We build and sell machines for flat-glass workshops. Our customers want a stand-alone CNC cutting table for float glass that tilts up to take a sheet from a rack.

1. Sheets: up to 3,700 x 2,600 mm, 3 to 19 mm thick.
2. Tilt: from level to 80 degrees with up to 660 kg on the table, in 30 s or less each way.
3. A sheet standing on the raised table must stay there if power or air fails.
4. One person must be able to slide a full sheet about on the level table, and start it off the raised one.
5. Cutting: any shape, with a reach of 3,900 x 2,650 mm, at 140 m/min along the table and 200 m/min across it. Lines within 0.5 mm.
6. The glass lies 900 mm above the floor, level with the customers' other tables.
7. Nothing may stand higher than 3.5 m at any tilt.
8. Table and console together weigh no more than 1,600 kg, so that a 2-tonne forklift can place them.
9. Supply: 400 V three-phase with neutral, 7 kW at most; air at 6 bar.
10. It works indoors among glass chips and cutting oil.
11. Safety to EN 13035-3 (cutting machines) and EN 13035-4 (tilting tables), with one operator.
12. Volume: 60 a year. Parts and labour should stay under 30,000 euros each.
13. Our shop turns, mills, welds, paints and assembles. Suppliers nearby do castings, plastics moulding and forming, sheet work, forgings, joinery, extrusions, gears, grinding, rubber, plating and wiring.

---

**Loads that follow from the brief**

- A full 19 mm sheet weighs 3.7 x 2.6 x 0.019 x 2,500 = 457 kg. The tilt must carry 660 kg.
- At 80 degrees that load presses down the slope with 660 x 9.81 x sin 80° = 6.4 kN.
- I take the tilting top with its bridge at 1,060 kg, added up roughly from its pieces.

**1. Where the table turns**

The pivot lies 710 mm above the floor and 530 mm behind the front edge. The highest point at full tilt is then 3.13 m. A hinge at the front edge, at the same height, would put the bridge's rear end at 3.66 m, over the limit. A hinge at mid-width would drive the front end into the floor. The price is a low front: at full tilt the drive cover comes to about 50 mm above the floor.

**2. Lifting 660 kg**

- Level, the moment is (1,060 x 0.845 + 660 x 0.88) x 9.81 = 14.5 kN m.
- Two hydraulic cylinders of 50 mm bore push on the two girders with a lever of 354 mm. At 120 bar they give 2 x 23.6 kN x 0.354 m = 16.7 kN m.
- One central cylinder would need a heavy cross member to carry its force to the girders. Electric screws would need matched drives and brakes. The welded top keeps the two cylinders in step.
- The 25 mm pins see 23,600 / (2 x 491) = 24 N/mm².
- The pack's 6 l/min moves the rods at 25 mm/s, which is 4.1 degrees/s when level. With a cap of 5 degrees/s, and 1 in the last five degrees, a full lift takes about 21 s.
- Near full tilt the sheet's weight passes 43 mm in front of the pivot, so weight alone cannot be trusted to bring the table back. The cylinders are therefore double-acting. Holding valves on their barrels lock them.
- The front levelling feet stand 60 mm behind the pivot. Screws under the pedal feet, 437 mm in front of it, stop the machine rocking forward.

**3. Holding a sheet on its edge without air**

Four aluminium fingers with acetal pads stand on one 35 mm shaft. The 6.4 kN acts about 64 mm from the shaft: 410 N m. A 32 mm air cylinder on the 120 mm lever gives only 58 N m; holding directly would take a bore of about 85 mm. So the small cylinder works a toggle that stops 3 mm past dead centre. The load presses it shut, and a 60 N spring keeps it there. For cutting, the shaft turns 34 degrees and lays the pads 8 mm under the felt's surface.

**4. A surface that floats glass**

- Floating a 19 mm sheet takes 0.019 x 2,500 x 9.81 = 466 Pa. The fan is rated at 4 kPa, and 3 mm holes throttle the air where no glass covers them.
- The deck is fifteen MDF boards, 22 mm thick, under 3 mm felt. An aluminium deck would need the same 425 holes in dearer plate; the cost aim decides for MDF.
- Eighteen galvanised trays under the boards form the air chambers. A frame tube doubles as the air main.
- Two 32 mm pushers begin to tip a sheet off the raised table: 2 x 480 N x 1.46 m = 1,400 N m, against 4,480 N x (1.3 m x cos 80° + 0.0095 m x sin 80°) = 1,050 N m.

**5. Keeping a wide bridge square**

- Driving one end would let the other lag. Two servos would do, but cost a second motor and drive. One 1.5 kW servo drives a pinion at each end through belts and a cross shaft inside the beam.
- The 4:1 belt and a 30-tooth, module 2 pinion give 3,000 / 4 x 0.1885 = 141 m/min and 4.8 x 4 / 0.030 = 640 N. That accelerates 150 kg at 4.3 m/s².
- Half that thrust twists the 50 x 2 mm cross tube by 0.06 mm at the pinion.
- Grooved rollers in front carry the tilted bridge. Its 1.45 kN acts along their axes, about 360 N on each of the four. Their 6 kN rating is for loads across the axis, so this is to be tested. Plain rollers at the rear float across their rail.
- The long racks face down, away from chips.
- Two 330 J shock absorbers at each end meet the bridge's 410 J.

**6. Carriage and cutting head**

- A 1 kW servo turns a 20-tooth pinion directly. 200 m/min needs 1,590 of its 2,500 rpm, and it pushes with 200 N. Leaving out a reducer saves cost but makes tuning harder.
- Under the carriage plate, three double-ended absorbers of 55 J take 165 J. Two would take 110 J: a carriage of about 20 kg brings all of that at full speed, and the servo's peak push, three times its rated 200 N, adds 600 N x 0.025 m = 15 J. Thicker ones don't fit there. The stops are 116 mm wide, so that all three meet them.
- The glass edge rests 112 mm up the table. The wheel travels from 82 to 2,732 mm, past both edges of a 2,600 mm sheet.
- A 25 mm air cylinder gives 295 N against a 47 N return spring, and a proportional regulator sets the scoring force. The spring still pushes 30 N when raised and lifts the 17 N head if air fails.
- A 100 W servo steers the wheel through a 1:1 belt.

**7. Power, cables and interlocks**

- Fan and hydraulic pack never run together. While cutting, the motors take about (2.2 + 1.5 + 1.0 + 0.1) / 0.85 = 5.6 kW, and the electronics 0.3 kW.
- Leads and the air hose cross to the top along the pivot's axis, where they only twist. Two energy chains serve bridge and carriage.
- Tilting is hold-to-run by pedal. The top rises only with the toggle locked, the fan off and the bridge parked.

**How it is made**

- Frames: sawn S235 tube and laser-cut plate, welded and painted. At 60 a year jigs pay and castings do not. Pivot bosses are opened after welding, because welding moves them.
- Bridge: a 6063 extrusion with one chamber for cables and one for the shaft; end plates laser-cut, then milled where bearings and dowels need it.
- Pinions and their shafts: turned C45, the teeth hobbed and hardened.
- Covers: vacuum-formed ABS, which needs draft and one cheap tool each.
- Console, belt guard and pinion guards: folded sheet, powder coated.
- Bought: servos, drives, cylinders, pack, fan, rails, racks, rollers, belts, chains, controls.

**Order of assembly**

1. Weld and paint both frames; bond the pivot bushes in line on one mandrel.
2. Fit shaft, toggle, trays, deck, felt, pushers and fan to the top. Shim each X rail straight on its 17 seats.
3. Level the base, run down the toe screws and fit the cylinders. Hang the top, shim the pivots, fit the pins and set the rest pads.
4. Build the bridge and carriage, then slide the bridge on from the left before its left stops go in.
5. Fit chains, covers and console; wire and test.

Service: a finger unscrews through its cut-out in the deck. Eccentric idlers tighten the X belts. The console's back comes off while the mains cable and the table's leads stay on a separate plate.

**Check against the brief**

1. Sheet size: met. The top measures 4,440 x 2,750 mm, and the wheel's tip comes down from 41 to 1 mm above the felt.
2. Tilt of 80 degrees with 660 kg: not shown yet. Level it is 16.7 against 14.5 kN m, but at 15 degrees about 15.3 against 13.7, on an estimated mass and before friction. The top must be weighed and the friction worked out; if they eat up the 12%, the pack needs more than 120 bar. Time: about 21 s up and 75 / 5 + 5 = 20 s down, to be tested.
3. Holding without power or air: provided by holding valves and toggle; to be tested.
4. Sliding a full sheet: to be tested. Starting it off: the pushers' force is enough for the 457 kg sheet, but their stroke tips it by only about 2 degrees. That leaves about 850 N m, or 330 N even at the top edge, 2.9 m up: missed for one person. The pushers need a longer stroke, then a test. A 660 kg load of that size would need more than 1,460 N m, which the pushers do not give; it takes a larger bore.
5. Any shape: two axes and a steered wheel provide for it; to be tested. Reach: met, 3,900 x 2,650 mm of travel. Speeds: met, 141 m/min along and 200 across. Accuracy: to be tested; backlash of 0.15 mm and shaft twist of 0.06 mm are the known shares.
6. Height of 900 mm: met, 710 + 190 mm, set on the levelling feet.
7. Under 3.5 m: met, 3.13 m.
8. Mass: about 1,470 of 1,600 kg, added up roughly from the pieces; to be weighed. A 2-tonne forklift is rated for a load centred 0.5 m along its forks, and the level table's centre lies over 1 m in: how to lift it is still open, and must be settled from the truck's load chart.
9. Supply: about 5.9 of 7 kW while cutting; to be tested. Air: the cylinders are sized for 6 bar.
10. Chips and oil: the long racks face down and the drives are covered; to be tested in use.
11. Standards: missed, and still to be tested. One weak spot is the low front at full tilt, where a foot could be trapped. Only hold-to-run and the slow last five degrees guard it. A pressure-sensitive bumper on the drive cover must stop the tilt. Still to be worked out are how far the cover runs on once the pack's valve shuts, how thick the bumper must then be within the 50 mm above the floor, and the way of its lead to the safety relay. A second weak spot is the open bridge, 150 kg at 141 m/min with nothing to keep the operator clear; light barriers round the table must stop it, far enough out that it stands still before anyone reaches it. That distance has to be worked out from the bridge's stopping time, and with it how sheets pass the barriers and where the console goes: it stands only 0.6 m from the bridge's path and must move outside them. The model that follows has neither bumper nor barriers, nor the console's new place, and it can't be released until all three are in.
12. Cost: not costed; parts and hours must be added up against the 30,000 euros before release. The MDF deck, the single X servo, the direct Y pinion and the formed covers serve it.

design.py (build123d, millimetres) builds the pieces and their assembly, and ends with product, the parts list, where each made piece names the folder of its shop programs. Its other words: bodies: what moves as one, the first standing still; joins: how the copies of a body hold; joints: a tree, each at 0 in the pose drawn; stops: copies that meet at the end of a range; loops: pins that close a linkage; couples: gears, screws, belts and cables; springs: their two ends; cables: drawn only; order: each copy with the way it comes from, and how far; show: about six seconds of the product at work; carries: the load of its use; yearly: how many are made in a year; spec: the ratings, loads, sizes and flows of such a product; drives: what moves each axis; tools: tool points with their payload; tolerances: datums, sizes and fits that matter, by piece. Part 1 of 6:

FILE: design.py
"""Tilting CNC float glass cutting table with its console.

Frames: the base stands in the product's frame, the pivot above y = 0. The top has x along the table, y up the slope from the front edge and z above the felt.
The bridge and the carriage use the top's directions, from the beam's middle and the carriage's middle. The console has x to the right and y to the back.
"""

import collections
import math

from build123d import *


# ---- plate and sheet gauges
PLATE_19, PLATE_16, PLATE_13, PLATE_10, PLATE_6, PLATE_5 = 19.05, 15.88, 12.7, 9.53, 6.35, 4.76
SHEET_3, SHEET_2, SHEET_15, SHEET_08 = 3.04, 2.28, 1.52, 0.76

# ---- tubes: width, height, wall
BASE_TUBE, POST_TUBE, MAIN_TUBE, GIRDER_TUBE, RIB_TUBE = (120, 80, 4), (80, 80, 3), (100, 100, 5), (80, 160, 4), (40, 60, 2)
REST_TUBE, BRACE_TUBE, BAR_TUBE = (80, 120, 4), (40, 40, 3), (20, 20, 1.5)

# ---- tilt
TILT, TILT_MOST = 58, 80
PIVOT_Z, PIVOT_Y, PIVOT_DEPTH = 710, 530, 190  # above the floor, up the top, under the felt
RAM_FOOT, RAM_ARM = (30, 150), (350, -120)  # lower pin on the base; upper pin from the pivot
RAM_BORE, RAM_ROD, RAM_CLOSED, RAM_STROKE = 50, 30, 542, 356
PIVOT_PIN, RAM_PIN, PIN_PLAY = 40, 25, 0.06
PIVOT_SHIM = (50, 4)  # outside, and the pack as chosen, 0 to 8, which takes up what the welded frames differ
KEEPER, KEEPER_PITCH, KEEPER_BITE = (60, 24), 36, 3
TILT_SWITCH, SENSE_GAP = (25, 560), 2  # full tilt; half of a switch's range
LEVEL_SWITCH, LEVEL_BRACKET = 85, (36, 40, 52)  # behind the right rest pad, under the girder; its bracket's width, reach and height
BASE_EARTH, TOP_EARTH_X, BEAM_EARTH_Y, CARRIAGE_EARTH = (200, 225), -1060, 1225, (-110, -75)  # a stud for the earth wire on each link

# ---- base
BASE_X, BASE_Z, SIDE_Y = 1440, 150, (115, 960)
CROSS_Y, RUNNER_X, RUNNER_END = (395, 900), 750, 1750
FRONT_FOOT = (88, 60)  # inward from a side member, and y
FOOT_Y, REAR_FOOT_Y, FOOT_PLATE = 890, 1680, (156, 116)
CHEEK_FRONT, CHEEK_BACK, CHEEK_BOTTOM = -35, 330, 110
POST_Y, POST_RAKE, POST_TOP = 880, 40, 560
BRACE_FOOT, BRACE_HEAD = (850, 408), (105, 600)  # x and y on the front cross member; y and z on an inner cheek
PEDAL_TIP, PEDAL_SLOPE, PEDAL_WIDTH, PEDAL_LENGTH = (-490, 5), 13, 186, 466
PEDAL_SCREWS, PEDAL_BOX_PITCH, WEB_Z, TOE_PITCH, TOE_LENGTH = [(-40, 215), (40, 215)], 100, 115, 147, 65
TOE_SCREW_AT, TOE_SCREW, TOE_LIFT = 53, (12, 16), 1  # from the tip; it is run down to the floor once the table is level
OUTRIGGER, OUTRIGGER_Y, INLET_BOX, INLET_AT, SERVICE_AT = (450, 20, 60), 120, (130, 240, 105), 385, 190
INLET_Y, INLET_PLUG, INLET_PLUG_Z = OUTRIGGER_Y - OUTRIGGER[1] / 2, (50, 110, 46), (-4, 48)  # the plugs' leads leave to the rear, clear of the tilted bridge
CONDUIT = 34.5  # nominal size 29
PACK_AT, PACK_SCREWS = (-RUNNER_X, 640), [(x, y) for x in (-85, 85) for y in (-40, 40)]

# ---- top
LENGTH, WIDTH, RIM, RIM_DEPTH = 4440, 2750, 22, 55
FELT, DECK = 3, 22
BAY, BAYS = 484, 9
RIB_X = [BAY * (k - BAYS / 2) for k in range(BAYS + 1)]
RIB_TOP = -FELT - DECK
RIB_BOTTOM = RIB_TOP - RIB_TUBE[1]
RIB_Y = (185, WIDTH - RIM - RIB_TUBE[0])
INNER_X = LENGTH / 2 - RIM
MAIN_Y, MAIN_START, FRONT_MAIN_END, REAR_MAIN_END = 173, -2540, 2005, 2200
MAIN_Z, MAIN_FACE = RIB_BOTTOM - MAIN_TUBE[1] / 2, MAIN_Y - MAIN_TUBE[0] / 2
GIRDER_Y, GIRDER_Z = MAIN_Y + MAIN_TUBE[0] / 2, RIB_BOTTOM - GIRDER_TUBE[1] / 2
SPAN_X, WING_X = BASE_X - GIRDER_TUBE[0] / 2, BASE_X + GIRDER_TUBE[0] / 2
STRINGER_Y, STRINGER_Z = (700, 2000), RIB_BOTTOM - POST_TUBE[1] / 2
EDGE_BAR, AIR_WING_END = 8, {-1: INNER_X, 1: 2110}
TRAY, FEED_X, FEED = (BAY - RIB_TUBE[0], 1180, RIB_TUBE[1]), 130, 50
AIR_INLETS, GIRDER_AIR, FLANGE_WINDOW = (-54, 0, 54), (-28, 28), (160, 56)  # from the valve into the air main; through a girder into a wing
BAY_X = [x + BAY / 2 for x in RIB_X[:-1]]
TRAY_BAR_Y, TRAY_BAR_END, TRAY_BAR_Z = (440, 1030, 1700, 2285), 2170, RIB_BOTTOM - BAR_TUBE[1] / 2  # with mains and stringers they leave no span over 280
PANEL_X = [-INNER_X, RIB_X[2], RIB_X[4], RIB_X[5], RIB_X[7], INNER_X]  # boards that fit the router
PANEL_Y = [RIM, 1035, WIDTH - 1035, WIDTH - RIM]
DECK_SCREW_Y, DECK_SCREW_OFF = [(210, 985), (1085, 1665), (1765, 2660)], 10
FELT_X = [-INNER_X, RIB_X[3], RIB_X[6], INNER_X]  # three widths that fit the laser
AIR_HOLES = [(2055 - 161.5 * i, 225 + 141 * j) for i in range(25) for j in range(17)]
AIR_HOLE, FELT_HOLE = 3, 9
MARKERS = [*((2088 - 268 * k, 1298) for k in range(16)), *((x, y) for x in (918, -1235) for y in (*range(158, 2500, 280), 2590))]
MARKER_HEAD, MARKER_SHANK = 14, 8
LONG_RIM_SCREWS, SHORT_RIM_SCREWS, RIM_SCREW_Z = range(-2100, 2101, 600), range(275, 2500, 550), -40

# ---- supports, pushers and fan
FINGER_X, CUT_OUT, FINGER_WIDTH, PAD = (-1625, -375, -40, 1208), (110, 105), 40, (64, 22, 36)
SHAFT_AT, SHAFT_D, SHAFT_X, SHAFT_BUSH = (150, RIB_TOP - RIB_TUBE[1] / 2), 35, (-1790, 2057), 41
PAD_AT, PAD_SCREW_PITCH = (-60, 65), 22  # from the shaft
FINGER_SEAT, FINGER_FOOT, FINGER_SCREWS = 16, (-25, 14), [(-32, 10), (-32, 30)]  # the hub's seat above the shaft; the foot's end and height; within the cut-out
BRACKET_X = [x - 70 for x in RIB_X[1:-1]]
LEVER_END, KNEE, CRANK_AT, CRANK_END, JACK_AT = (-41, -113), (89, -110), (169, -113), (144, -149), (414, -149)  # from the shaft
TOGGLE_EYE, TOGGLE_PIN, CRANK_PIVOT, JACK_STROKE, CROSS_PIN = 16, 12, 20, 50, 10
INNER_LINK_AT, CRANK_PLANE, OUTER_LINK_AT = 0.6, 17, 36.5  # from the toggle plate; the links lie on both sides of lever and crank
TOGGLE_STOP = tuple(Vector(KNEE) + (Vector(CRANK_AT) - Vector(KNEE)).normalized().rotate(Axis.Z, 90) * (TOGGLE_EYE + 8))[:2]  # holds the knee 3 past dead centre
CRANK_TAIL, SPRING_ANCHOR, ANCHOR = (189, -78), (389, -108), (5, 14, 8.5)  # from the shaft; the anchor's thread, its height, and that of its groove
TOGGLE_SPRING = {"wire": 1.8, "outer": 13, "active_coils": 68, "free_length": 143, "fitted_length": 197}  # its 60 N hold the knee shut without air
TOGGLE_SWITCHES = [(118, -95), (203, -139)]  # over the crank's edge: knee past dead centre, fingers down
PUSHER_RIBS, PUSHER_OFF, PUSHER_Y, PUSHER_PAD, PUSHER_STROKE = (1, 7), 42, 1572, 54, 50
PUSHER_BODY, PUSHER_ROD, PUSHER_SCREWS = (47, 44 + PUSHER_STROKE), (12, 75), [(x, y) for x in (-16.25, 16.25) for y in (-16.25, 16.25)]  # ISO 21287, bore 32; its rod is 68 longer
PUSHERS = [(RIB_X[k] + PUSHER_OFF, PUSHER_Y) for k in PUSHER_RIBS]
FAN_AT, FAN_RADIUS, FAN_BOLTS = (-165, -480), 205, 250
VALVE_SCREWS, VALVE_HEIGHT, GASKET = [(x, y) for x in (-88, 88) for y in (-35, 35)], 45, (10, 7)  # the gasket free and fitted
FRAME_BOX_X, TERMINAL_X, UNDER_SCREWS, BOX_RAIL = -930, -600, [(-90, 0), (90, 0)], ((-1080, -310), 50, 10)
TILT_SENSOR_X, TILT_SENSOR_PITCH, PRESSURE_PORT = -360, 64, (75, 21, 17)
BOX_FACE = RIB_BOTTOM - POST_TUBE[1] - BOX_RAIL[2]

# ---- X axis
BRIDGE_X, X_TRAVEL, OVERRUN = -2215, 3900, 5
RAIL_D, RAIL_OUT, RAIL_Z, RAIL_X = 20, 32, -140, (-2465, 1935)
RAIL_SHIM, RAIL_SEATS = (40, 45, SHEET_3), range(-2425, 1900, 270)  # each pack is built up of several gauges, 0 to 6, until the rail is straight to 0.1
RAIL_FACE, RAIL_SCREW_Y = MAIN_FACE - RAIL_SHIM[2], (-15, 15)
RAIL_SCREWS = [(x, y) for x in RAIL_SEATS for y in RAIL_SCREW_Y]
MODULE, X_TEETH, Y_TEETH, RACK, BACKLASH = 2, 30, 20, 20, 0.15
TOOTH = math.pi * MODULE
X_RACK_TEETH, Y_RACK_TEETH, RACK_LEAD, RACK_SCREW_PITCH, RACK_SCREW_IN = 636, 440, 8 * TOOTH, 250, 7.5
RACK_HOLE = 7  # module 2 rack, as sold for M6
RACK_FACE, RACK_SEAT, RACK_DROP = RAIL_FACE + 8, (10, 18), 3  # the rack hangs clear of the tube; its holes and the rail's are drilled from one level line after welding
MAIN_BOTTOM = RIB_BOTTOM - MAIN_TUBE[1]
PINION_Z = MAIN_BOTTOM - RACK_DROP - (RACK - MODULE) - MODULE * X_TEETH / 2
ROLLER, PLAIN_ROLLER, ROLLER_X, ROLLER_OFF = (42, 19, 35.5), 35, 170, 27.78  # outside, width, groove
TRUCK_HALF, TRUCK_OUT = 200, 28
PILLARS, SPIGOT = [(-110, RAIL_Z), (110, RAIL_Z), (-105, PINION_Z), (105, PINION_Z)], (18, 3)
X_ABSORBER, ABSORBER_NUT = (33, 108, 50, 10), {20: (24, 6), 33: (38, 7)}  # thread, body, stroke, button: two take the bridge's 410 J at full speed
X_ABSORBER_REACH, X_ABSORBER_Y = X_ABSORBER[2] + X_ABSORBER[3] + ABSORBER_NUT[33][1], 44  # in line with the truck plate
X_STOP, STOP_PAD, STOP_SCREWS = (40, 67, 80), (50, PLATE_16, 80), [(20, -29), (20, 29)]
STOP_X = (BRIDGE_X - TRUCK_HALF - OVERRUN - X_ABSORBER_REACH, BRIDGE_X + X_TRAVEL + TRUCK_HALF + OVERRUN + X_ABSORBER_REACH)
HOUSING, HOUSING_BOLTS, PILOT, HUB_BORE, KEY = (72, 18), 58, (47, 2.5), 19, (6, 6, 22)
CROSS_Z, CROSS_TUBE, X_MOTOR_AT, FLOAT = 112, (50, 2), (-194, -277), 1.5  # one bearing of each shaft floats by so much each way
IDLER, IDLER_THROW, CROSS_IDLER, MOTOR_IDLER = (60, 30), 5, (19, -62), (-155, -215)  # as set for the belts' stock lengths
MOTOR_PULLEY, BIG_PULLEY, CROSS_PULLEY, SWIVEL_PULLEY = (28, 5, 25), (112, 5, 25), (40, 8, 20), (30, 3, 6)  # teeth, pitch, belt width
INNER_BELT, OUTER_BELT = 19, 59  # from the end plate's inner face
X_SERVO, Y_SERVO, SWIVEL_SERVO = (100, 185, 95, 115, 19, 58), (80, 190, 70, 90, 19, 40), (40, 78, 30, 46, 8, 27)  # flange, length, pilot, bolt circle, shaft, its length
CHAIN, CHAIN_PITCH, CHAIN_BEND, CHAIN_CHEEK = (70, 35), 67, 110, 3
X_CHAIN_Y, X_CHAIN_Z, X_CHAIN_FIXED, X_LINKS = 2575, -540, -265, 38
TROUGH, TROUGH_X, HANGER_PITCH = 1150, (-1915, -765), 800
HANGER_X = [x + off for x in TROUGH_X for off in (-HANGER_PITCH / 2, HANGER_PITCH / 2)]

# ---- bridge
BEAM, BEAM_WALL, BEAM_Y, BEAM_Z = (260, 120), 3, (-22, 2861), 130
TRACK, TRACK_Z, TRACK_SCREW_X = (270, 10), 200, (40, -60)
TRACK_HOLE = 7  # ISO 273 coarse for M6
BEAM_SCREW_Y, STRIP, STRIP_Z = range(111, 2700, 183), (3, 50), 105
STRIP_HOLE = 6.2  # wide for M5: takes up the pitch error of the long row, under the screws' heads
BEAM_BOLTS = [(x * (BEAM[0] / 2 - 9), BEAM_Z + z * (BEAM[1] / 2 - 9)) for x in (-1, 1) for z in (-1, 1)]
BEAM_DOWELS, DOWEL = [(TRACK_SCREW_X[1], BEAM_Z + 52), (80, BEAM_Z - 52)], (6, 24, 14)  # diameter, length, depth in the beam
DOWEL_SEAT, DOWEL_HOLE, DOWEL_SLOT = DOWEL[0] - 0.02, DOWEL[0] + 0.02, (8, DOWEL[0] + 0.05)  # pressed into the beam; an end plate is located by a hole and clocked by a slot
DOWEL_SPARE = 2  # below each end of a dowel
DOWEL_ROOM = DOWEL[1] - DOWEL[2] + DOWEL_SPARE
BEAM_CABLE_X, BEAM_CABLE_HOLE, CABLE_EXIT_Y, CABLE_EXIT_Z = -88, 44, 1170, 122
MOTOR_WAYS, MOTOR_WAY, CLAMP_HEIGHT = [(-92, CABLE_EXIT_Z), (-228, -178)], 30, 34  # the X motor's cables pass the table's edge inside the drive cover
DRIVE_OUTLINE = [(138, TRACK_Z), (-257, TRACK_Z), (-257, -345), (40, -345), (138, -275)]
DRIVE_CROWN, DRIVE_CROWN_AT, DRIVE_CROWN_RADIUS = 138, 20, 1050
DRIVE_COVER_SCREWS = [(x, z) for x in (138, -257) for z in (20, -200)]
TRUNK, TRUNK_Z, TRUNK_SCREWS = (216, 44, 124), 5, [(x, z) for x in (-124, 124) for z in (-35, 45)]
GUARD, GUARD_Z, GUARD_SCREWS = (126, 51, 470), (CROSS_Z + PINION_Z) / 2, [(x, z) for x in (-74, 74) for z in (-180, 90)]
PINION_GUARD, GUARD_POSTS, GUARD_POST = (116, (-277, -212, -189)), [(-46, -228), (46, -228)], 80  # width; bottom, top under the rack, top under the main
Y_CHAIN_X, Y_CHAIN_Z, Y_CHAIN_FIXED, Y_CHAIN_END, Y_LINKS = -188, 180, 1310, 90, 30
CHAIN_TRAY_Y = (1250, BEAM_Y[1] - 10)
CHAIN_TRAY_SCREWS, CHAIN_TRAY_DROP = range(1330, 2800, 350), 25

# ---- carriage and head
CARRIAGE_Y, Y_TRAVEL = 82, 2650
Y_RAIL_X, Y_RAIL, Y_RAIL_SCREWS, CARRIAGE_Z = 122, 2880, range(30, 2880, 60), TRACK_Z + 30
Y_RAIL_HOLE = 6  # size 20 profile rail, as sold for M5
Y_MIDDLE, Y_BLOCK_PITCH = 10, 84  # of blocks, dog and switches; the blocks stay on their rail through the absorbers' stroke
Y_BLOCK_SCREWS, Y_BLOCK_THREAD, BLOCK_SCREW_SINK = [(x, y) for x in (-16, 16) for y in (-18, 18)], 6, 2  # size 20 ball guide
Y_PINION_X = -TRACK[0] / 2 + RACK - MODULE + MODULE * Y_TEETH / 2
CARRIAGE_TOP, CARRIAGE_HALF, HEAD_X, HOOD_BACK, BACK_X = CARRIAGE_Z + PLATE_13, 119, 150, -153, -230
COVER_WALL, COVER_GAP, COVER_DRAFT, COVER_TRIM, COVER_EDGE = 3, 0.9, 3, 8, 0.5
HEAD_COVER_Z, HEAD_COVER_DEPTH, HOOD_TOP = (48, 535), 160, 510
HEAD_COVER_SCREWS, HOOD_HOLE, HOOD_SWELL = (110, 440), (-45, 455, 44), (-155, -20, 40)  # the hood swells on its low side: to this y, and between these x it blends back
HOOD_SCREWS = {-1: [(-80, HOOD_SWELL[0]), (70, -CARRIAGE_HALF)], 1: [(x, CARRIAGE_HALF) for x in (-80, 70)]}
HEAD_PLATE_Z, HEAD_FACE, HEAD_PLATE_SCREWS = (52, 480), HEAD_X + PLATE_10, (-100, -32, 52, 100)
Y_ABSORBER, Y_ABSORBER_X, Y_ABSORBER_Z = (20, 100, 25, 8), (-36, 0, 36), 15.5  # thread, body, stroke, button: three take the carriage's 110 J at full speed and the 15 J of its servo's push
Y_ABSORBER_REACH = Y_ABSORBER[1] / 2 + Y_ABSORBER[2] + Y_ABSORBER[3]
DOG_X, DOG, DOG_SCREWS = 8, (124, 40, 28), [(x, 0) for x in (-54, -18, 18, 54)]
Y_SWITCHES = [(-42, Y_MIDDLE + way * (Y_ABSORBER_REACH + OVERRUN + 2)) for way in (-1, 1)]  # at each end of the travel one stands over the edge of a stop
Y_STOP, Y_STOP_SCREWS = (116, 24, 26), [(x, 12) for x in (-42, -14, 14, 42)]
Y_STOPS = {-1: CARRIAGE_Y + Y_MIDDLE - OVERRUN - Y_ABSORBER_REACH, 1: CARRIAGE_Y + Y_MIDDLE + Y_TRAVEL + OVERRUN + Y_ABSORBER_REACH}  # their faces
TANK_AT, REGULATOR_AT, VALVES_AT, UNIT_SCREWS = (50, -60), (55, 60), (-12, 60), [(0, -35), (0, 35)]
BACK_PLATE, BACK_SCREWS = (-112, 240, 525), [(-133, -80), (-133, 80)]
CHAIN_SHELF_Z = Y_CHAIN_Z + 2 * CHAIN_BEND
LIFT, WHEEL, WHEEL_Z, STEM_X = 40, (5.6, 1.1, 1.4), 43.8, 200
BODY, BODY_Z, LIFT_RAIL, LIFT_BLOCK_Z = (46, 58, 70), 80, (54, 164), 122.5
BODY_TOP, BODY_BACK = BODY_Z + BODY[2], HEAD_FACE + 16
LIFT_RAIL_SCREWS = [(y, z) for y in (-11.5, 11.5) for z in (69, 149)]  # wide size 15 ball guide
LIFT_BLOCK_SCREWS = [(y, LIFT_BLOCK_Z + z) for y in (-22.5, 22.5) for z in (-10, 10)]
BODY_SCREWS, SWIVEL_Y, LIFT_JACK_Y, RODS = [(x, y) for x in (-15, 15) for y in (-15, 15)], 55.5, -50, [(-18, -88), (18, -88)]  # from the stem
SHELF_Z, SHELF_SCREWS, SPRING_ROD, STOP_ROD = 255, (-100, -28), 230, 170
SPRING = {"wire": 1.6, "outer": 24, "active_coils": 14, "free_length": 166, "fitted_length": 96}  # 30 N raised, 47 N lowered, on a head of 17 N
SPRING_SEAT = (26, 3, 20, 26, 7)  # flange, its thickness, spigot, its length, bore
LIFT_NOSE, LIFT_THREAD = 22, (103, 22)  # ISO 6432, bore 25: nose M22 x 1.5, rod end M10 x 1.25, 28 from the mounting face; this rod is 75 longer
BOARD, BOARD_AT, BOARD_HOLES = (110, 64), (35, 425), [(x, y) for x in (-50, 50) for y in (-27, 27)]
BOARD_PLUGS = {"J1": (-28, 24), "J2": (-32, -24), "J3": (-18, -24), "J4": (-2, -24), "J5": (15, -24), "J6": (32, -24)}  # control cable; lift, oil, regulator, Y switches, edge sensor
SWIVEL_GUARD, SWIVEL_GUARD_SCREWS = (36, 24, 92), [(x, SWIVEL_Y / 2) for x in (-23, 23)]
EYE_AT, OIL_CLIP, OIL_LINE_OFF = (-45, 80), (18, 92), (-10, 2.8)

# ---- console
CONSOLE_AT, CONSOLE_TURN = (-1804, -1672), 80
PLINTH, COLUMN, COLUMN_FRONT, RETURN = (640, 500, 60), (606, 350, 1645), 60, 28
COLUMN_BACK, COLUMN_TOP = COLUMN_FRONT + COLUMN[1], PLINTH[2] + COLUMN[2]
MONITOR, MONITOR_AT, SCREEN = (436, 380, 36), (-45, 1500), (412, 325)
VESA = [(x, z) for x in (-50, 50) for z in (-50, 50)]  # VESA 100
PANEL_DEVICES = {"Emergency stop": (235, 1605), "Red lamp": (238, 1514), "Blue button": (221, 1425), "Red button": (257, 1425), "USB socket": (219, 1185), "Key switch": (256, 1185)}
PANEL_HOLE, MAIN_SWITCH_AT = 22.5, (340, 1400)
LEGEND, LEGEND_DROP, LEGENDS = (32, 18, 1), 31, ("Red lamp", "Blue button", "Red button")
PC_SCREWS, FILTER_SCREWS = [(x, z) for x in (-184, 200) for z in (911, 930)], [(-256, 590), (-256, 700)]
EARTH_SCREWS = [(-259, 1248), (225, 1250)]
DESK_X, DESK_DEPTH, DESK_Z, DESK_LIP, DESK_BOLTS = (-256, 335), 180, 1124, 72, [(-106, 1072), (192, 1072)]
DESK_SCREWS, KEYBOARD_LEAD_Z = [(x, DESK_Z - 16) for x in (-200, 40, 270)], DESK_Z + 16
KEYBOARD, KEYBOARD_AT, MOUSE_SHELF, MOUSE_AT = (480, 150), (20, -35), (110, 190), (335, -40)
GEAR_PLATE, GEAR_Y, GEAR_Z = (540, 1150), 160, 760
GEAR_SCREWS = [(x, z) for x in (-255, 255) for z in (-500, 500)]
DRIVES = {"X drive": (160, 85, 170), "Y drive": (30, 70, 150), "Swivel drive": (-80, 45, 130)}  # place, width, depth
DRIVE_PLUGS = {"supply": -75, "motor": -45, "24 V": -15, "torque off": 15, "encoder": 45, "command": 75}
DRIVE_Z, DRIVE_HEIGHT, DIN_Z, DIN_LENGTH, DIN_SCREWS = 400, 190, (130, -120, -380), 480, (-225, 225)
BACK_PANEL_SCREWS = [(x * (COLUMN[0] / 2 - 15), z) for x in (-1, 1) for z in (260, 940, 1620)]
GLAND_PLATE_TOP, BACK_EARTH = 230, (200, 500)
GLAND_PLATE_SCREWS = [(x * (COLUMN[0] / 2 - 15), z) for x in (-1, 1) for z in (90, 205)]
CONSOLE_FAN_Z, GLANDS = 1500, {20: (12, [(-120, 150)]), 40: (CONDUIT, [(90, 150), (160, 150)])}  # by thread: cable and places, for the mains and the two leads to the table

# ---- fasteners: head diameter and height; nuts: across flats and height
PITCH = {3: 0.5, 4: 0.7, 5: 0.8, 6: 1, 8: 1.25, 10: 1.5, 12: 1.75, 20: 2.5}
CLEAR = {3: 3.4, 4: 4.5, 5: 5.5, 6: 6.6, 8: 9, 10: 11}
CAP_HEAD = {3: 5.5, 4: 7, 5: 8.5, 6: 10, 8: 13, 10: 16}
BUTTON_HEAD = {3: (5.7, 1.65), 4: (7.6, 2.2), 5: (9.5, 2.75), 6: (10.5, 3.3)}
NUT = {6: (10, 5.2), 20: (30, 18)}
THIN_NUT = {10: (16, 5), 12: (18, 6)}
LOCK_NUT = {5: (8, 4.7, 6.2), 6: (10, 5.2, 7), 12: (18, 10.8, 14.4)}  # across flats, height without and with the insert
CLINCH_HOLE, TOOTHED, TAPPER, TAPPER_PILOT = 6.4, 0.6, (5.5, 32), 4.7
SUNK = 2.24  # a countersunk head's diameter, in thread diameters

UP, DOWN, RIGHT, LEFT, BACK, FRONT = (0, 0, 1), (0, 0, -1), (1, 0, 0), (-1, 0, 0), (0, 1, 0), (0, -1, 0)
ON_FLOOR, HANGING = (Align.CENTER, Align.CENTER, Align.MIN), (Align.CENTER, Align.CENTER, Align.MAX)


# ================================================================ sketches and features

def outline(*corners):
    """A flat shape through its corners; a third number rounds that corner."""
    area = sum(a[0] * b[1] - b[0] * a[1] for a, b in zip(corners, corners[1:] + corners[:1]))
    with BuildSketch() as shape:
        Polygon(*(c[:2] for c in (corners if area > 0 else corners[::-1])), align=None)
        for radius in {c[2] for c in corners if len(c) > 2}:
            fillet([v for v in shape.vertices() if any(c[2:] == (radius,) and math.dist(c[:2], (v.X, v.Y)) < 1e-4 for c in corners)], radius)
    return shape.sketch


def folded(t, *points):
    """The section of a sheet whose one face runs through the points, its metal to the left, bent at one and a half thicknesses."""
    ways = [(Vector(b) - Vector(a)).normalized() for a, b in zip(points, points[1:])]
    near, far = [], []
    for point, before, after in zip(points, ways[:1] + ways, ways + ways[-1:]):
        other = Vector(point) + Vector(0, 0, 1).cross(before + after) * (t / (1 + before.dot(after)))
        turn = before.cross(after).Z
        radii = () if abs(turn) < 1e-9 else (2.5 * t, 1.5 * t) if turn > 0 else (1.5 * t, 2.5 * t)
        near.append((*point, *radii[:1]))
        far.append((other.X, other.Y, *radii[1:]))
    return outline(*near, *far[::-1])


def widened(sketch, by):
    with BuildSketch() as shape:
        add(sketch)
        offset(amount=by)
    return shape.sketch


def tube_section(width, height, wall):
    with BuildSketch(Plane.YZ) as section:
        RectangleRounded(width, height, 2 * wall)
        RectangleRounded(width - 2 * wall, height - 2 * wall, wall, mode=Mode.SUBTRACT)
    return section.sketch


def half_section(*steps):
    """Half the section of a round piece about Z, from (diameter, z) corners."""
    return Plane.XZ * outline(*((d / 2, z) for d, z in steps))


def round_wheels(*wheels):
    """The outline that a string takes round (centre, radius) wheels, anticlockwise; a wheel of negative radius presses on it from outside."""
    sides = [(Vector(b) - Vector(a)).normalized().rotate(Axis.Z, -math.degrees(math.acos((r - s) / math.dist(a, b)))) for (a, r), (b, s) in zip(wheels, wheels[1:] + wheels[:1])]
    with BuildSketch() as shape:
        with BuildLine():
            for (a, r), (b, s), before, after in zip(wheels, wheels[1:] + wheels[:1], sides[-1:] + sides, sides):
                wrap = math.degrees(math.atan2(before.cross(after).Z, before.dot(after))) % math.copysign(360, r)
                ThreePointArc(*(Vector(a) + way * r for way in (before, before.rotate(Axis.Z, wrap / 2), after)))
                Line(Vector(a) + after * r, Vector(b) + after * s)
        make_face()
    return shape.sketch


def circle_of(diameter, count, start=45, centre=(0, 0)):
    turns = (math.radians(start + 360 * k / count) for k in range(count))
    return [(centre[0] + diameter / 2 * math.cos(t), centre[1] + diameter / 2 * math.sin(t)) for t in turns]


def level(points, z, centre=(0, 0)):
    return [(centre[0] + x, centre[1] + y, z) for x, y in points]


def holes(d, mouths, depth, out=UP, sunk=0):
    """Drills the piece that is being built; out points out of the holes, sunk is a countersink's diameter."""
    with Locations(*(Plane(mouth, z_dir=out).location for mouth in mouths)):
        Cylinder(d / 2, depth, align=HANGING, mode=Mode.SUBTRACT)
        if sunk:
            Cone(d / 2, sunk / 2, (sunk - d) / 2, align=HANGING, mode=Mode.SUBTRACT)


def block(x, y, z, mode=Mode.ADD, corner=0):
    """Adds a box that spans these ranges, its upright edges rounded by corner."""
    extrude(Plane.XY.offset(z[0]) * outline(*((x[i], y[j], *[corner] * bool(corner)) for i, j in ((0, 0), (1, 0), (1, 1), (0, 1)))), z[1] - z[0], dir=UP, mode=mode)


def rod(d, start, length, way=UP, mode=Mode.ADD):
    with Locations(Plane(start, z_dir=way).location):
        Cylinder(d / 2, length, align=ON_FLOOR, mode=mode)


def hexagon(flats, z, height, mode=Mode.ADD):
    extrude(Plane.XY.offset(z) * outline(*circle_of(flats / math.cos(math.pi / 6), 6, 0)), height, dir=UP, mode=mode)


def around(size):
    return -size / 2, size / 2


def keeper_screws(centre, pin, side):
    """Where a keeper's screws stand, above (1) or below (-1) its pin."""
    return [(centre[0] + x, centre[1] + side * (pin / 2 - KEEPER_BITE + 0.2 + KEEPER[1] / 2)) for x in around(KEEPER_PITCH)]


# ================================================================ base

def make_side_member():
    with BuildPart() as piece:
        extrude(tube_section(*BASE_TUBE), SIDE_Y[1] - SIDE_Y[0])
        holes(22, [(FOOT_Y - SIDE_Y[0], 0, -BASE_TUBE[1] / 2)], BASE_TUBE[2], DOWN)
    return piece.part


def vented_tube(section, length):
    with BuildPart() as piece:
        extrude(tube_section(*section), length)
        holes(7, [(length / 2, 0, -section[1] / 2)], section[2], DOWN)  # vent for welding
    return piece.part


def make_cross_member():
    return vented_tube(BASE_TUBE, 2 * BASE_X - BASE_TUBE[0])


def make_spine():
    return vented_tube(BASE_TUBE, CROSS_Y[1] - CROSS_Y[0] - BASE_TUBE[0])


def make_runner():
    with BuildPart() as piece:
        extrude(tube_section(*BASE_TUBE), RUNNER_END - SIDE_Y[1])
        holes(22, [(REAR_FOOT_Y - SIDE_Y[1], 0, -BASE_TUBE[1] / 2)], BASE_TUBE[2], DOWN)
    return piece.part


def make_rear_tie():
    return vented_tube(RIB_TUBE, 2 * RUNNER_X - BASE_TUBE[0])


POST_HEIGHT = POST_TOP - BASE_Z - BASE_TUBE[1] / 2
POST_LENGTH, REST_Y = POST_HEIGHT / math.cos(math.radians(POST_RAKE)), POST_Y + POST_HEIGHT * math.tan(math.radians(POST_RAKE))
REST_Z = PIVOT_Z + PIVOT_DEPTH + RIB_BOTTOM - GIRDER_TUBE[1]
LEVEL_Y, LEVEL_BRACKET_Z = REST_Y + LEVEL_SWITCH, POST_TOP + PLATE_16 + LEVEL_BRACKET[2]


def make_rest_post():
    """As wide as the side member, so that its walls stand on that tube's walls."""
    mitre = (math.cos(math.radians(POST_RAKE)), math.sin(math.radians(POST_RAKE)), 0)
    with BuildPart() as piece:
        extrude(Pos(-REST_TUBE[0], 0, 0) * tube_section(*REST_TUBE), POST_LENGTH + 2 * REST_TUBE[0])
        split(bisect_by=Plane((0, 0, 0), z_dir=mitre), keep=Keep.TOP)
        split(bisect_by=Plane((POST_LENGTH, 0, 0), z_dir=mitre), keep=Keep.BOTTOM)
    return piece.part


def make_level_bracket():
    """Its switch hole at the origin, its foot on the plate of a rest post."""
    width, reach, height = LEVEL_BRACKET
    with BuildPart() as piece:
        extrude(Plane.XZ * folded(PLATE_5, (reach, -height), (reach, 0), (-width / 2, 0)), width / 2, both=True)
        holes(12, [(0, 0, 0)], PLATE_5)  # M12 x 1
    return piece.part


def brace_plane(side):
    """From the cross member along the brace, its y level; and its length."""
    foot = Vector(side * BRACE_FOOT[0], BRACE_FOOT[1], BASE_Z + BASE_TUBE[1] / 2)
    way = Vector(side * (BASE_X - BASE_TUBE[0] / 2 - PLATE_13), *BRACE_HEAD) - foot
    return Plane(foot, x_dir=way, z_dir=way.cross(Vector(UP).cross(way))), way.length


def brace_cuts(side):
    """The normals of a brace's two end faces, in its own frame."""
    plane, _ = brace_plane(side)
    return [Vector(*(axis.dot(Vector(normal)) for axis in (plane.x_dir, plane.y_dir, plane.z_dir))) for normal in (UP, (side, 0, 0))]


def brace(side):
    """It holds an inner cheek against the bridge's thrust along the table."""
    length, (foot, head) = brace_plane(side)[1], brace_cuts(side)
    with BuildPart() as piece:
        extrude(Pos(-2 * BRACE_TUBE[0], 0, 0) * tube_section(*BRACE_TUBE), length + 4 * BRACE_TUBE[0])
        split(bisect_by=Plane((0, 0, 0), z_dir=foot), keep=Keep.TOP)
        split(bisect_by=Plane((length, 0, 0), z_dir=head), keep=Keep.BOTTOM)
        holes(7, [(length / 2, 0, -BRACE_TUBE[1] / 2)], BRACE_TUBE[2], DOWN)  # vent for welding
    return piece.part


def make_left_brace():
    return brace(-1)


def make_right_brace():
    return brace(1)


def make_foot_plate():
    with BuildPart() as piece:
        block(around(FOOT_PLATE[0]), around(FOOT_PLATE[1]), (0, PLATE_16), corner=8)
        holes(20, [(0, 0, PLATE_16)], PLATE_16)
    return piece.part


def make_front_foot_plate():
    """It lies under both cheeks; its nose, toward +x, takes the levelling foot."""
    half, nose = FOOT_PLATE[0] / 2, FRONT_FOOT[0] + 26
    with BuildPart() as piece:
        extrude(outline((-half, -45, 8), (half, -45, 20), (nose, -20, 20), (nose, 20, 20), (half, 45, 20), (-half, 45, 8)), PLATE_16)
        holes(20, [(FRONT_FOOT[0], 0, PLATE_16)], PLATE_16)
    return piece.part


def tube_cap(width, height, wall):
    with BuildPart() as piece:
        block(around(width - wall), around(height - wall), (0, SHEET_3), corner=1.5 * wall)
    return piece.part


def make_tube_cap():
    return tube_cap(*BASE_TUBE)


def make_main_cap():
    return tube_cap(*MAIN_TUBE)


def make_cheek():
    """Drawn in the base's y and z."""
    with BuildPart() as piece:
        extrude(outline((CHEEK_FRONT, CHEEK_BOTTOM, 8), (CHEEK_BACK, CHEEK_BOTTOM, 8), (CHEEK_BACK, 200, 40), (122, 690, 50), (30, 765, 50), (-55, 765, 50), (-55, 650, 80), (CHEEK_FRONT, 590, 80)), PLATE_13)
        extrude(outline((25, 255, 25), (245, 255, 25), (140, 500, 25), (25, 500, 25)), PLATE_13, mode=Mode.SUBTRACT)
        holes(PIVOT_PIN, [(0, PIVOT_Z, PLATE_13)], PLATE_13)
        holes(RAM_PIN, [(*RAM_FOOT, PLATE_13)], PLATE_13)
        holes(6, level(keeper_screws((0, PIVOT_Z), PIVOT_PIN, -1) + keeper_screws(RAM_FOOT, RAM_PIN, 1), PLATE_13), PLATE_13)
        holes(12, [(*TILT_SWITCH, PLATE_13)], PLATE_13)  # M12 x 1
        holes(5, [(*BASE_EARTH, PLATE_13)], PLATE_13)
    return piece.part


CHEEK_SPAN, LUG_SPAN = BASE_TUBE[0] + 2 * PLATE_13, GIRDER_TUBE[0] + 2 * PLATE_13
PIN_GROOVE, PIN_GROOVE_AT = 6, 1.4


def pin_length(span):
    return span + PIN_GROOVE + 9


def keeper_pin(d, span):
    """Its far end at z = 0; the keeper's groove lies just beyond the span."""
    d, end, groove = d - PIN_PLAY, pin_length(span), span + PIN_GROOVE_AT
    with BuildPart() as piece:
        revolve(half_section((0, 0), (d - 2, 0), (d, 1), (d, end - 1), (d - 2, end), (0, end)), Axis.Z)
        revolve(half_section((d + PIN_PLAY - 2 * KEEPER_BITE, groove), (d + 2, groove), (d + 2, groove + PIN_GROOVE), (d + PIN_PLAY - 2 * KEEPER_BITE, groove + PIN_GROOVE)), Axis.Z, mode=Mode.SUBTRACT)
    return piece.part


def make_pivot_pin():
    return keeper_pin(PIVOT_PIN, CHEEK_SPAN)


def make_lower_ram_pin():
    return keeper_pin(RAM_PIN, CHEEK_SPAN)


def make_upper_ram_pin():
    return keeper_pin(RAM_PIN, LUG_SPAN)


def make_keeper():
    with BuildPart() as piece:
        block(around(KEEPER[0]), around(KEEPER[1]), (0, PLATE_5), corner=3)
        holes(CLEAR[6], [(x, 0, PLATE_5) for x in around(KEEPER_PITCH)], PLATE_5)
    return piece.part


def up_the_foot(y, z):
    """A point of the base's y and z, along and above the sloping floor of a pedal foot."""
    return tuple(Vector(y - PEDAL_TIP[0], z - PEDAL_TIP[1]).rotate(Axis.Z, -PEDAL_SLOPE))[:2]


def make_pedal_foot():
    half = PEDAL_WIDTH / 2
    with BuildPart() as piece:
        extrude(Plane.XZ * folded(PLATE_5, (-half, 140), (-half, 0), (half, 0), (half, 140)), -PEDAL_LENGTH)
        side = outline((0, 0), (PEDAL_LENGTH, 0), (PEDAL_LENGTH, 14), (*up_the_foot(CHEEK_FRONT - 1, 195), 6), (*up_the_foot(-160, 202), 20), (0, 27, 4))  # low enough for the rim at full tilt
        extrude(Plane.YZ * side, PEDAL_WIDTH, both=True, mode=Mode.INTERSECT)
        holes(5, level(PEDAL_SCREWS, PLATE_5), PLATE_5)
        holes(TOE_SCREW[0] + 2, [(x, TOE_SCREW_AT + 2, PLATE_5) for x in around(TOE_PITCH)], PLATE_5)  # for the toes' screws, beside the pedal
    return piece.part


FOOT_WEB = (PEDAL_WIDTH - 2 * PLATE_5, 78)


def make_foot_web():
    with BuildPart() as piece:
        block(around(FOOT_WEB[0]), (0, FOOT_WEB[1]), (0, PLATE_19), corner=8)
        holes(20.5, [(0, FOOT_WEB[1] / 2, PLATE_19)], PLATE_19)  # for the pedal's lead
        holes(5, [(x, FOOT_WEB[1] / 2, PLATE_19) for x in around(PEDAL_BOX_PITCH)], PLATE_19)
    return piece.part


def make_toe():
    """Drawn in the base's y and z, from the foot's tip. Its sole stands a little above the floor, on its screw."""
    heel = PEDAL_TIP[1] + TOE_LENGTH * math.tan(math.radians(PEDAL_SLOPE))
    with BuildPart() as piece:
        extrude(outline((0, TOE_LIFT), (TOE_LENGTH, TOE_LIFT), (TOE_LENGTH, heel), (0, PEDAL_TIP[1])), PLATE_19)
        holes(TOE_SCREW[0], [(TOE_SCREW_AT, 0, PLATE_19 / 2)], heel, FRONT)
    return piece.part


def make_outrigger():
    length, width, height = OUTRIGGER
    with BuildPart() as piece:
        block((0, length), around(width), around(height))
        holes(CLEAR[6], [(INLET_AT + x, -width / 2, 0) for x in around(80)], width, FRONT)
        holes(5, [(SERVICE_AT + x, 0, height / 2) for x in around(130)], 12)
    return piece.part


def make_pack_shelf():
    with BuildPart() as piece:
        block(around(210), around(130), (0, PLATE_10), corner=10)
        holes(10, level(PACK_SCREWS, PLATE_10), PLATE_10)
    return piece.part


def make_levelling_foot():
    with BuildPart() as piece:
        revolve(half_section((0, 0), (100, 0), (100, 14), (86, 30), (40, 42), (20, 42), (20, 122), (0, 122)), Axis.Z)
        hexagon(24, 42, 14)
    return piece.part


def make_rest_pad():
    with BuildPart() as piece:
        revolve(half_section((0, 0), (56, 0), (60, -2), (60, -16), (20, -16), (20, -105), (0, -105)), Axis.Z)
        hexagon(24, -28, 12)
    return piece.part


def make_ram_barrel():
    with BuildPart() as piece:
        rod(45, (-59, 0, 0), 118, RIGHT)
        revolve(half_section((0, 15), (40, 15), (60, 28), (60, 460), (66, 460), (66, 490), (0, 490)), Axis.Z)
        block(around(40), (26, 70), (190, 280), corner=3)  # holding valve
        rod(10, (0, 40, 280), 165)
        rod(16, (0, 25, 440), 24, BACK)
        rod(RAM_BORE, (0, 0, 40), 50 + RAM_STROKE, mode=Mode.SUBTRACT)
        holes(RAM_ROD + 0.06, [(0, 0, 490)], 60)
        holes(RAM_PIN, [(59, 0, 0)], 118, RIGHT)
    return piece.part


def make_ram_rod():
    with BuildPart() as piece:
        rod(45, (-39.5, 0, 0), 79, RIGHT)
        rod(RAM_ROD, (0, 0, 0), RAM_CLOSED - 90, DOWN)
        rod(RAM_BORE - 0.06, (0, 0, 40 - RAM_CLOSED), 50)
        holes(RAM_PIN, [(39.5, 0, 0)], 79, RIGHT)
    return piece.part


def make_power_pack():
    with BuildPart() as piece:
        block(around(200), around(110), (0, 6), corner=6)
        block(around(130), around(90), (6, 175), corner=4)
        block(around(50), around(70), (175, 235), corner=3)  # proportional valve
        rod(38, (-85, 0, 208), 170, RIGHT)  # its coils
        rod(165, (0, 45, 100), 250, BACK)  # motor
        rod(175, (0, 255, 100), 55, BACK)
        block(around(90), (100, 190), (170, 230), corner=8)
        rod(180, (0, -45, 100), 290, FRONT)  # tank
        rod(42, (0, -270, 180), 40)
        holes(CLEAR[10], level(PACK_SCREWS, 6), 6)
    return piece.part


def make_pedal_hood():
    def arch(width, height, y):
        return Plane.XZ.offset(-y) * outline((-width / 2, 0), (width / 2, 0), (width / 2, height, 0.42 * width), (-width / 2, height, 0.42 * width))

    with BuildPart() as piece:
        loft([arch(138, 118, 8), arch(136, 108, 100), arch(124, 68, 198)])
        with BuildSketch(Plane.XZ.offset(-198)):  # the lid of the switch's housing
            add(outline((-58, 20), (58, 20), (58, 74, 14), (-58, 74, 14)))
        extrude(amount=62)
        loft([Pos(0, 0, 3) * arch(*size) for size in ((132, 112, 7), (130, 102, 100), (118, 63, 195))], mode=Mode.SUBTRACT)
        block(around(110), (190, 228), (0, 3), corner=6)
        for x in around(116):
            rod(9, (x, 16, 3), 3)  # screw heads of the base plate
        holes(CLEAR[5], level(PEDAL_SCREWS, 3), 3)
    return piece.part


def make_pedal_treadle():
    with BuildPart() as piece:
        extrude(Plane.YZ * outline((4, 3), (195, 3), (195, 42), (125, 42, 6), (112, 30), (4, 20, 5)), 50, both=True)
        for y in range(20, 100, 16):
            block(around(88), (y, y + 6), (15, 22.5 + y / 11))
        block(around(22), (78, 112), (25, 52), corner=4)  # safety latch
    return piece.part


def flanged_box(size, pitch, d=5):
    """A terminal box or valve with its lid seam, on a foot with two screw holes along x."""
    with BuildPart() as piece:
        block(around(pitch + 3 * d), around(0.6 * size[1]), (0, 4), corner=3)
        block(around(size[0]), around(size[1]), (0, 0.75 * size[2]), corner=6)
        block(around(size[0] + 3), around(size[1] + 3), (0.75 * size[2], size[2]), corner=7)
        holes(CLEAR[d], [(x, 0, 4) for x in around(pitch)], 4)
    return piece.part


def make_pedal_box():
    return flanged_box((76, 62, 50), PEDAL_BOX_PITCH)


def make_frame_box():
    return flanged_box((150, 110, 70), 180)


def make_tilt_sensor():
    return flanged_box((44, 44, 26), TILT_SENSOR_PITCH)


def make_pressure_switch():
    """Its thread M10 x 1 points to -z."""
    with BuildPart() as piece:
        revolve(half_section((0, -9), (10, -9), (10, 0), (18, 0), (18, 40), (12, 40), (12, 52), (0, 52)), Axis.Z)
        hexagon(19, 0, 10)
    return piece.part

def make_inlet_box():
    with BuildPart() as piece:
        block(around(INLET_BOX[0]), (-INLET_BOX[1], 0), (-30, INLET_BOX[2] - 50), corner=8)
        block(around(INLET_BOX[0] + 4), (-INLET_BOX[1] - 2, -85), (INLET_BOX[2] - 50, INLET_BOX[2] - 30), corner=8)  # lid
        block(around(INLET_BOX[0]), (-80, 0), (0, INLET_BOX[2] - 30), corner=8)  # gland deck
        for z in INLET_PLUG_Z:  # keyed multipole plugs of the console's leads, for power and for signals
            block((-INLET_BOX[0] / 2 - INLET_PLUG[0], 0), (-20 - INLET_PLUG[1], -20), (z - INLET_PLUG[2] / 2, z + INLET_PLUG[2] / 2), corner=5)
        holes(6, [(x, 0, 0) for x in around(80)], 16, BACK)
    return piece.part


def make_air_service_unit():
    with BuildPart() as piece:
        block(around(150), around(36), (0, 4), corner=3)
        block(around(104), (14, 18), (4, 150))
        block(around(104), (-36, 14), (100, 150), corner=4)
        for x in around(52):
            rod(40, (x, -11, 100), 80, DOWN)  # filter bowls
        rod(36, (26, -11, 150), 45)  # regulator knob
        rod(42, (26, -36, 125), 20, FRONT)  # gauge
        rod(24, (52, -11, 125), 40, RIGHT)  # half-inch quick coupling
        holes(CLEAR[5], [(x, 0, 4) for x in around(130)], 4)
    return piece.part


LUG_WIRE = (19, 0, 2.75)


def make_earth_lug():
    """A ring lug for M5; its wire enters from +x."""
    with BuildPart() as piece:
        rod(11, (0, 0, 0), 1)
        block((0, 10), around(5), (0, 1))
        rod(2 * LUG_WIRE[2] - 0.5, LUG_WIRE, 11, LEFT)
        holes(5.3, [(0, 0, 1)], 1)
    return piece.part


def make_proximity_switch():
    with BuildPart() as piece:
        revolve(half_section((0, 0), (12, 0), (12, 50), (10, 50), (10, 62), (0, 62)), Axis.Z)
    return piece.part


# ================================================================ tilting top

def main_tube(end, side):
    """Drawn in the top's x; side: -1 if its rail faces the front."""
    face, out = side * MAIN_TUBE[0] / 2, (0, side, 0)
    with BuildPart() as piece:
        extrude(Pos(MAIN_START, 0, 0) * tube_section(*MAIN_TUBE), end - MAIN_START)
        holes(5, [(x, face, RAIL_Z - MAIN_Z - side * z) for x, z in RAIL_SCREWS], MAIN_TUBE[2], out)
    return piece.part


def make_front_main():
    return main_tube(FRONT_MAIN_END, -1)


def make_rear_main():
    return main_tube(REAR_MAIN_END, 1)


def make_girder():
    with BuildPart() as piece:
        extrude(tube_section(*GIRDER_TUBE), WIDTH - 2 * GIRDER_Y)
        through = [(PIVOT_Y - GIRDER_Y, -PIVOT_DEPTH - GIRDER_Z), *((WIDTH / 2 - GIRDER_Y + off, STRINGER_Z - GIRDER_Z) for off in GIRDER_AIR)]  # pivot, air
        holes(FEED, [(x, GIRDER_TUBE[0] / 2, z) for x, z in through], GIRDER_TUBE[0], BACK)
    return piece.part


def make_girder_cap():
    with BuildPart() as piece:
        extrude(outline((-38, 0), (38, 0), (38, MAIN_TUBE[1] - GIRDER_TUBE[1] - 2, 6), (-38, MAIN_TUBE[1] - GIRDER_TUBE[1] - 2, 6)), SHEET_3)
    return piece.part


def make_stringer():
    return vented_tube(POST_TUBE, 2 * SPAN_X)


def make_tray_bar():
    return vented_tube(BAR_TUBE, 2 * SPAN_X)


def make_wing_tray_bar():
    with BuildPart() as piece:
        extrude(tube_section(*BAR_TUBE), TRAY_BAR_END - WING_X)
    return piece.part


def make_box_rail():
    """Drawn in the top's x; it gives the boxes under the stringer their thread."""
    span, width, thickness = BOX_RAIL
    with BuildPart() as piece:
        block(span, around(width), around(thickness))
        holes(5, [(x, 0, -thickness / 2) for x in (TOP_EARTH_X, *(at + x for at in (FRAME_BOX_X, TERMINAL_X) for x, _ in UNDER_SCREWS))], thickness, DOWN)
        holes(5, [(TILT_SENSOR_X + x, 0, -thickness / 2) for x in around(TILT_SENSOR_PITCH)], thickness, DOWN)
    return piece.part


WING_LENGTH = INNER_X - WING_X - POST_TUBE[1] / 2


def make_wing_stringer():
    with BuildPart() as piece:
        extrude(tube_section(*POST_TUBE), WING_LENGTH + POST_TUBE[1])
        split(bisect_by=Plane((WING_LENGTH, 0, 0), z_dir=(1, 0, -1)), keep=Keep.BOTTOM)
    return piece.part


def make_air_main():
    with BuildPart() as piece:
        extrude(Pos(-SPAN_X, 0, 0) * tube_section(*BASE_TUBE), 2 * SPAN_X)
        holes(FEED, [(x + FEED_X, 0, BASE_TUBE[1] / 2) for x in BAY_X if abs(x + FEED_X) < SPAN_X], BASE_TUBE[2])
        holes(FEED, [(x, 0, -BASE_TUBE[1] / 2) for x in AIR_INLETS], BASE_TUBE[2], DOWN)
    return piece.part


def air_wing(side):
    with BuildPart() as piece:
        extrude(tube_section(*BASE_TUBE), AIR_WING_END[side] - WING_X)
        holes(FEED, [(side * (x + FEED_X) - WING_X, 0, BASE_TUBE[1] / 2) for x in BAY_X if side * (x + FEED_X) > WING_X], BASE_TUBE[2])
    return piece.part


def make_left_air_wing():
    return air_wing(-1)


def make_right_air_wing():
    return air_wing(1)


def make_rib():
    return vented_tube(RIB_TUBE, RIB_Y[1] - RIB_Y[0])


def make_joint_rib():
    with BuildPart() as piece:
        extrude(tube_section(*RIB_TUBE), RIB_Y[1] - RIB_Y[0])
        holes(TAPPER_PILOT, [(y - RIB_Y[0], off, RIB_TUBE[1] / 2) for row in DECK_SCREW_Y for y in row for off in around(2 * DECK_SCREW_OFF)], RIB_TUBE[2])
    return piece.part


def end_rib(side):
    """side: 1 at the right end, where the support shaft goes in through it."""
    with BuildPart() as piece:
        extrude(tube_section(*RIB_TUBE), WIDTH - 2 * RIM)
        holes(TAPPER_PILOT, [(y - RIM, 0, RIB_TUBE[1] / 2) for row in DECK_SCREW_Y for y in row], RIB_TUBE[2])
        holes(TAPPER_PILOT, [(y - RIM, -side * RIB_TUBE[0] / 2, RIM_SCREW_Z - SHAFT_AT[1]) for y in SHORT_RIM_SCREWS], RIB_TUBE[2], (0, -side, 0))
        if side > 0:
            holes(SHAFT_D + 3, [(SHAFT_AT[0] - RIM, RIB_TUBE[0] / 2, 0)], RIB_TUBE[0], BACK)
    return piece.part


def make_left_end_rib():
    return end_rib(-1)


def make_right_end_rib():
    return end_rib(1)


EDGE_X = INNER_X - RIB_TUBE[0]


def make_rear_edge_tube():
    with BuildPart() as piece:
        extrude(Pos(-EDGE_X, 0, 0) * tube_section(*RIB_TUBE), 2 * EDGE_X)
        holes(TAPPER_PILOT, [(x, RIB_TUBE[0] / 2, RIM_SCREW_Z - SHAFT_AT[1]) for x in LONG_RIM_SCREWS], RIB_TUBE[2], BACK)
    return piece.part


def make_front_edge_bar():
    with BuildPart() as piece:
        Box(2 * EDGE_X, EDGE_BAR, RIB_TUBE[1])
        holes(5, [(x, -EDGE_BAR / 2, RIM_SCREW_Z - SHAFT_AT[1]) for x in LONG_RIM_SCREWS], EDGE_BAR, FRONT)
    return piece.part


X_RACK_START = BRIDGE_X - RACK_LEAD


def rack_screws(teeth):
    count = round(teeth * TOOTH / RACK_SCREW_PITCH)
    return [teeth * TOOTH / 2 + RACK_SCREW_PITCH * (k - (count - 1) / 2) for k in range(count)]


def make_rack_seat():
    with BuildPart() as piece:
        Box(round(X_RACK_TEETH * TOOTH), *RACK_SEAT)
        holes(6, [(x - X_RACK_TEETH * TOOTH / 2, -RACK_SEAT[0] / 2, RACK_SEAT[1] / 2 - RACK_DROP - RACK_SCREW_IN) for x in rack_screws(X_RACK_TEETH)], RACK_SEAT[0], FRONT)
    return piece.part


BOSS = (86, 48)


def make_pivot_boss():
    with BuildPart() as piece:
        rod(BOSS[0], (0, 0, 0), PLATE_13)
        holes(BOSS[1], [(0, 0, PLATE_13)], PLATE_13)
    return piece.part


# Oil-filled bushes: bore, outside, length, flange, its thickness. The pivot's four are bonded into the painted frame on one mandrel, which puts them in line.
# Pressing closes the bores of the shaft's nine by 0.08; they stand in welded brackets, and have play for that.
PIVOT_BUSH, SHAFT_BUSH_SIZES = (PIVOT_PIN + 0.04, BOSS[1] - 0.08, 16, 62, 3), (SHAFT_D + 0.5, SHAFT_BUSH + 0.09, 12, 48, 3)


def flanged_bush(bore, outside, length, flange, thickness):
    """Its flange lies under z = 0."""
    with BuildPart() as piece:
        revolve(half_section((bore, -thickness), (flange, -thickness), (flange, 0), (outside, 0), (outside, length - 0.6), (outside - 1.2, length), (bore + 1, length), (bore, length - 0.5)), Axis.Z)
    return piece.part


def make_pivot_bush():
    return flanged_bush(*PIVOT_BUSH)


def make_pivot_shim():
    return pillar(PIVOT_SHIM[1], PIVOT_SHIM[0], PIVOT_PIN + 0.1)


def make_shaft_bush():
    return flanged_bush(*SHAFT_BUSH_SIZES)


def make_ram_lug():
    with BuildPart() as piece:
        extrude(outline((-38, -38, 30), (38, -38, 30), (75, 70, 20), (75, 135, 8), (-75, 135, 8), (-75, 70, 20)), PLATE_13)
        holes(RAM_PIN, [(0, 0, PLATE_13)], PLATE_13)
        holes(6, level(keeper_screws((0, 0), RAM_PIN, 1), PLATE_13), PLATE_13)
    return piece.part


def make_shaft_bracket():
    """Stands on the front main, carries the support shaft and, on its nose, the edge bar."""
    nose, half = RIM + EDGE_BAR - SHAFT_AT[0], RIB_TUBE[1] / 2
    with BuildPart() as piece:
        extrude(outline((nose, -10), (-45, -10, 10), (-32, -half), (45, -half), (45, half, 5), (nose, half)), PLATE_13)
        holes(SHAFT_BUSH, [(0, 0, PLATE_13)], PLATE_13)
    return piece.part


def make_toggle_plate():
    with BuildPart() as piece:
        extrude(outline((-35, 30, 8), (35, 30, 8), (35, -34, 3), (220, -34, 20), (JACK_AT[0] + 30, JACK_AT[1] + 30, 15), (JACK_AT[0] + 30, JACK_AT[1] - 30, 15), (170, -160, 20), (-35, -135, 10)), PLATE_13)
        holes(SHAFT_BUSH, [(0, 0, PLATE_13)], PLATE_13)
        holes(10, level([CRANK_AT, TOGGLE_STOP], PLATE_13), PLATE_13)
        holes(12, level(TOGGLE_SWITCHES, PLATE_13), PLATE_13)  # M12 x 1
        holes(ANCHOR[0], [(*SPRING_ANCHOR, PLATE_13)], PLATE_13)
    return piece.part


JACK_BOSS = (35, OUTER_LINK_AT - 0.5)


def make_jack_boss():
    with BuildPart() as piece:
        rod(JACK_BOSS[0], (0, 0, 0), JACK_BOSS[1])
        holes(10, [(0, 0, JACK_BOSS[1])], 22)
    return piece.part


def make_pusher_bracket():
    with BuildPart() as piece:
        block((-PUSHER_OFF - 15, 30), around(60), (0, PLATE_10), corner=8)
        holes(PUSHER_ROD[0] + 2, [(0, 0, PLATE_10)], PLATE_10)
        holes(5, level(PUSHER_SCREWS, PLATE_10), PLATE_10)  # for an ISO 21287 cylinder of 32 bore
    return piece.part


def make_valve_flange():
    with BuildPart() as piece:
        block(around(210), around(100), (0, PLATE_13), corner=8)
        block(around(FLANGE_WINDOW[0]), around(FLANGE_WINDOW[1]), (0, PLATE_13), corner=20, mode=Mode.SUBTRACT)
        holes(8, level(VALVE_SCREWS, PLATE_13), PLATE_13)
    return piece.part


def make_fan_hanger():
    """Drawn in the top's x and z."""
    x, z = FAN_AT
    with BuildPart() as piece:
        extrude(outline((x - 190, RIB_BOTTOM - 12, 5), (x - 125, z - 130, 30), (x + 125, z - 130, 30), (x + 190, RIB_BOTTOM - 12, 5)), PLATE_6)
        holes(206, [(x, z, PLATE_6)], PLATE_6)
        holes(CLEAR[10], level(circle_of(FAN_BOLTS, 4, centre=FAN_AT), PLATE_6), PLATE_6)
    return piece.part


def make_fan_gasket():
    """At its free thickness; the fan squeezes it by 30 per cent."""
    with BuildPart() as piece:
        block(around(136), around(96), (0, GASKET[0]), corner=6)
        block(around(112), around(56), (0, GASKET[0]), corner=20, mode=Mode.SUBTRACT)
    return piece.part


HANGER, TROUGH_WALL = (50, 8), X_CHAIN_Z + 2 * CHAIN_BEND + CHAIN[1]
HANGER_SCREWS = (X_CHAIN_Z + 50, X_CHAIN_Z + 180)


def make_trough_hanger():
    """Drawn in the top's z."""
    with BuildPart() as piece:
        block(around(HANGER[0]), around(HANGER[1]), (X_CHAIN_Z, RIB_BOTTOM - 15))
        holes(6, [(0, HANGER[1] / 2, z) for z in HANGER_SCREWS], HANGER[1], BACK)
    return piece.part


TROUGH_Y, PIN_HEIGHT = WIDTH - GIRDER_Y, CHAIN[1] / 2 + 1
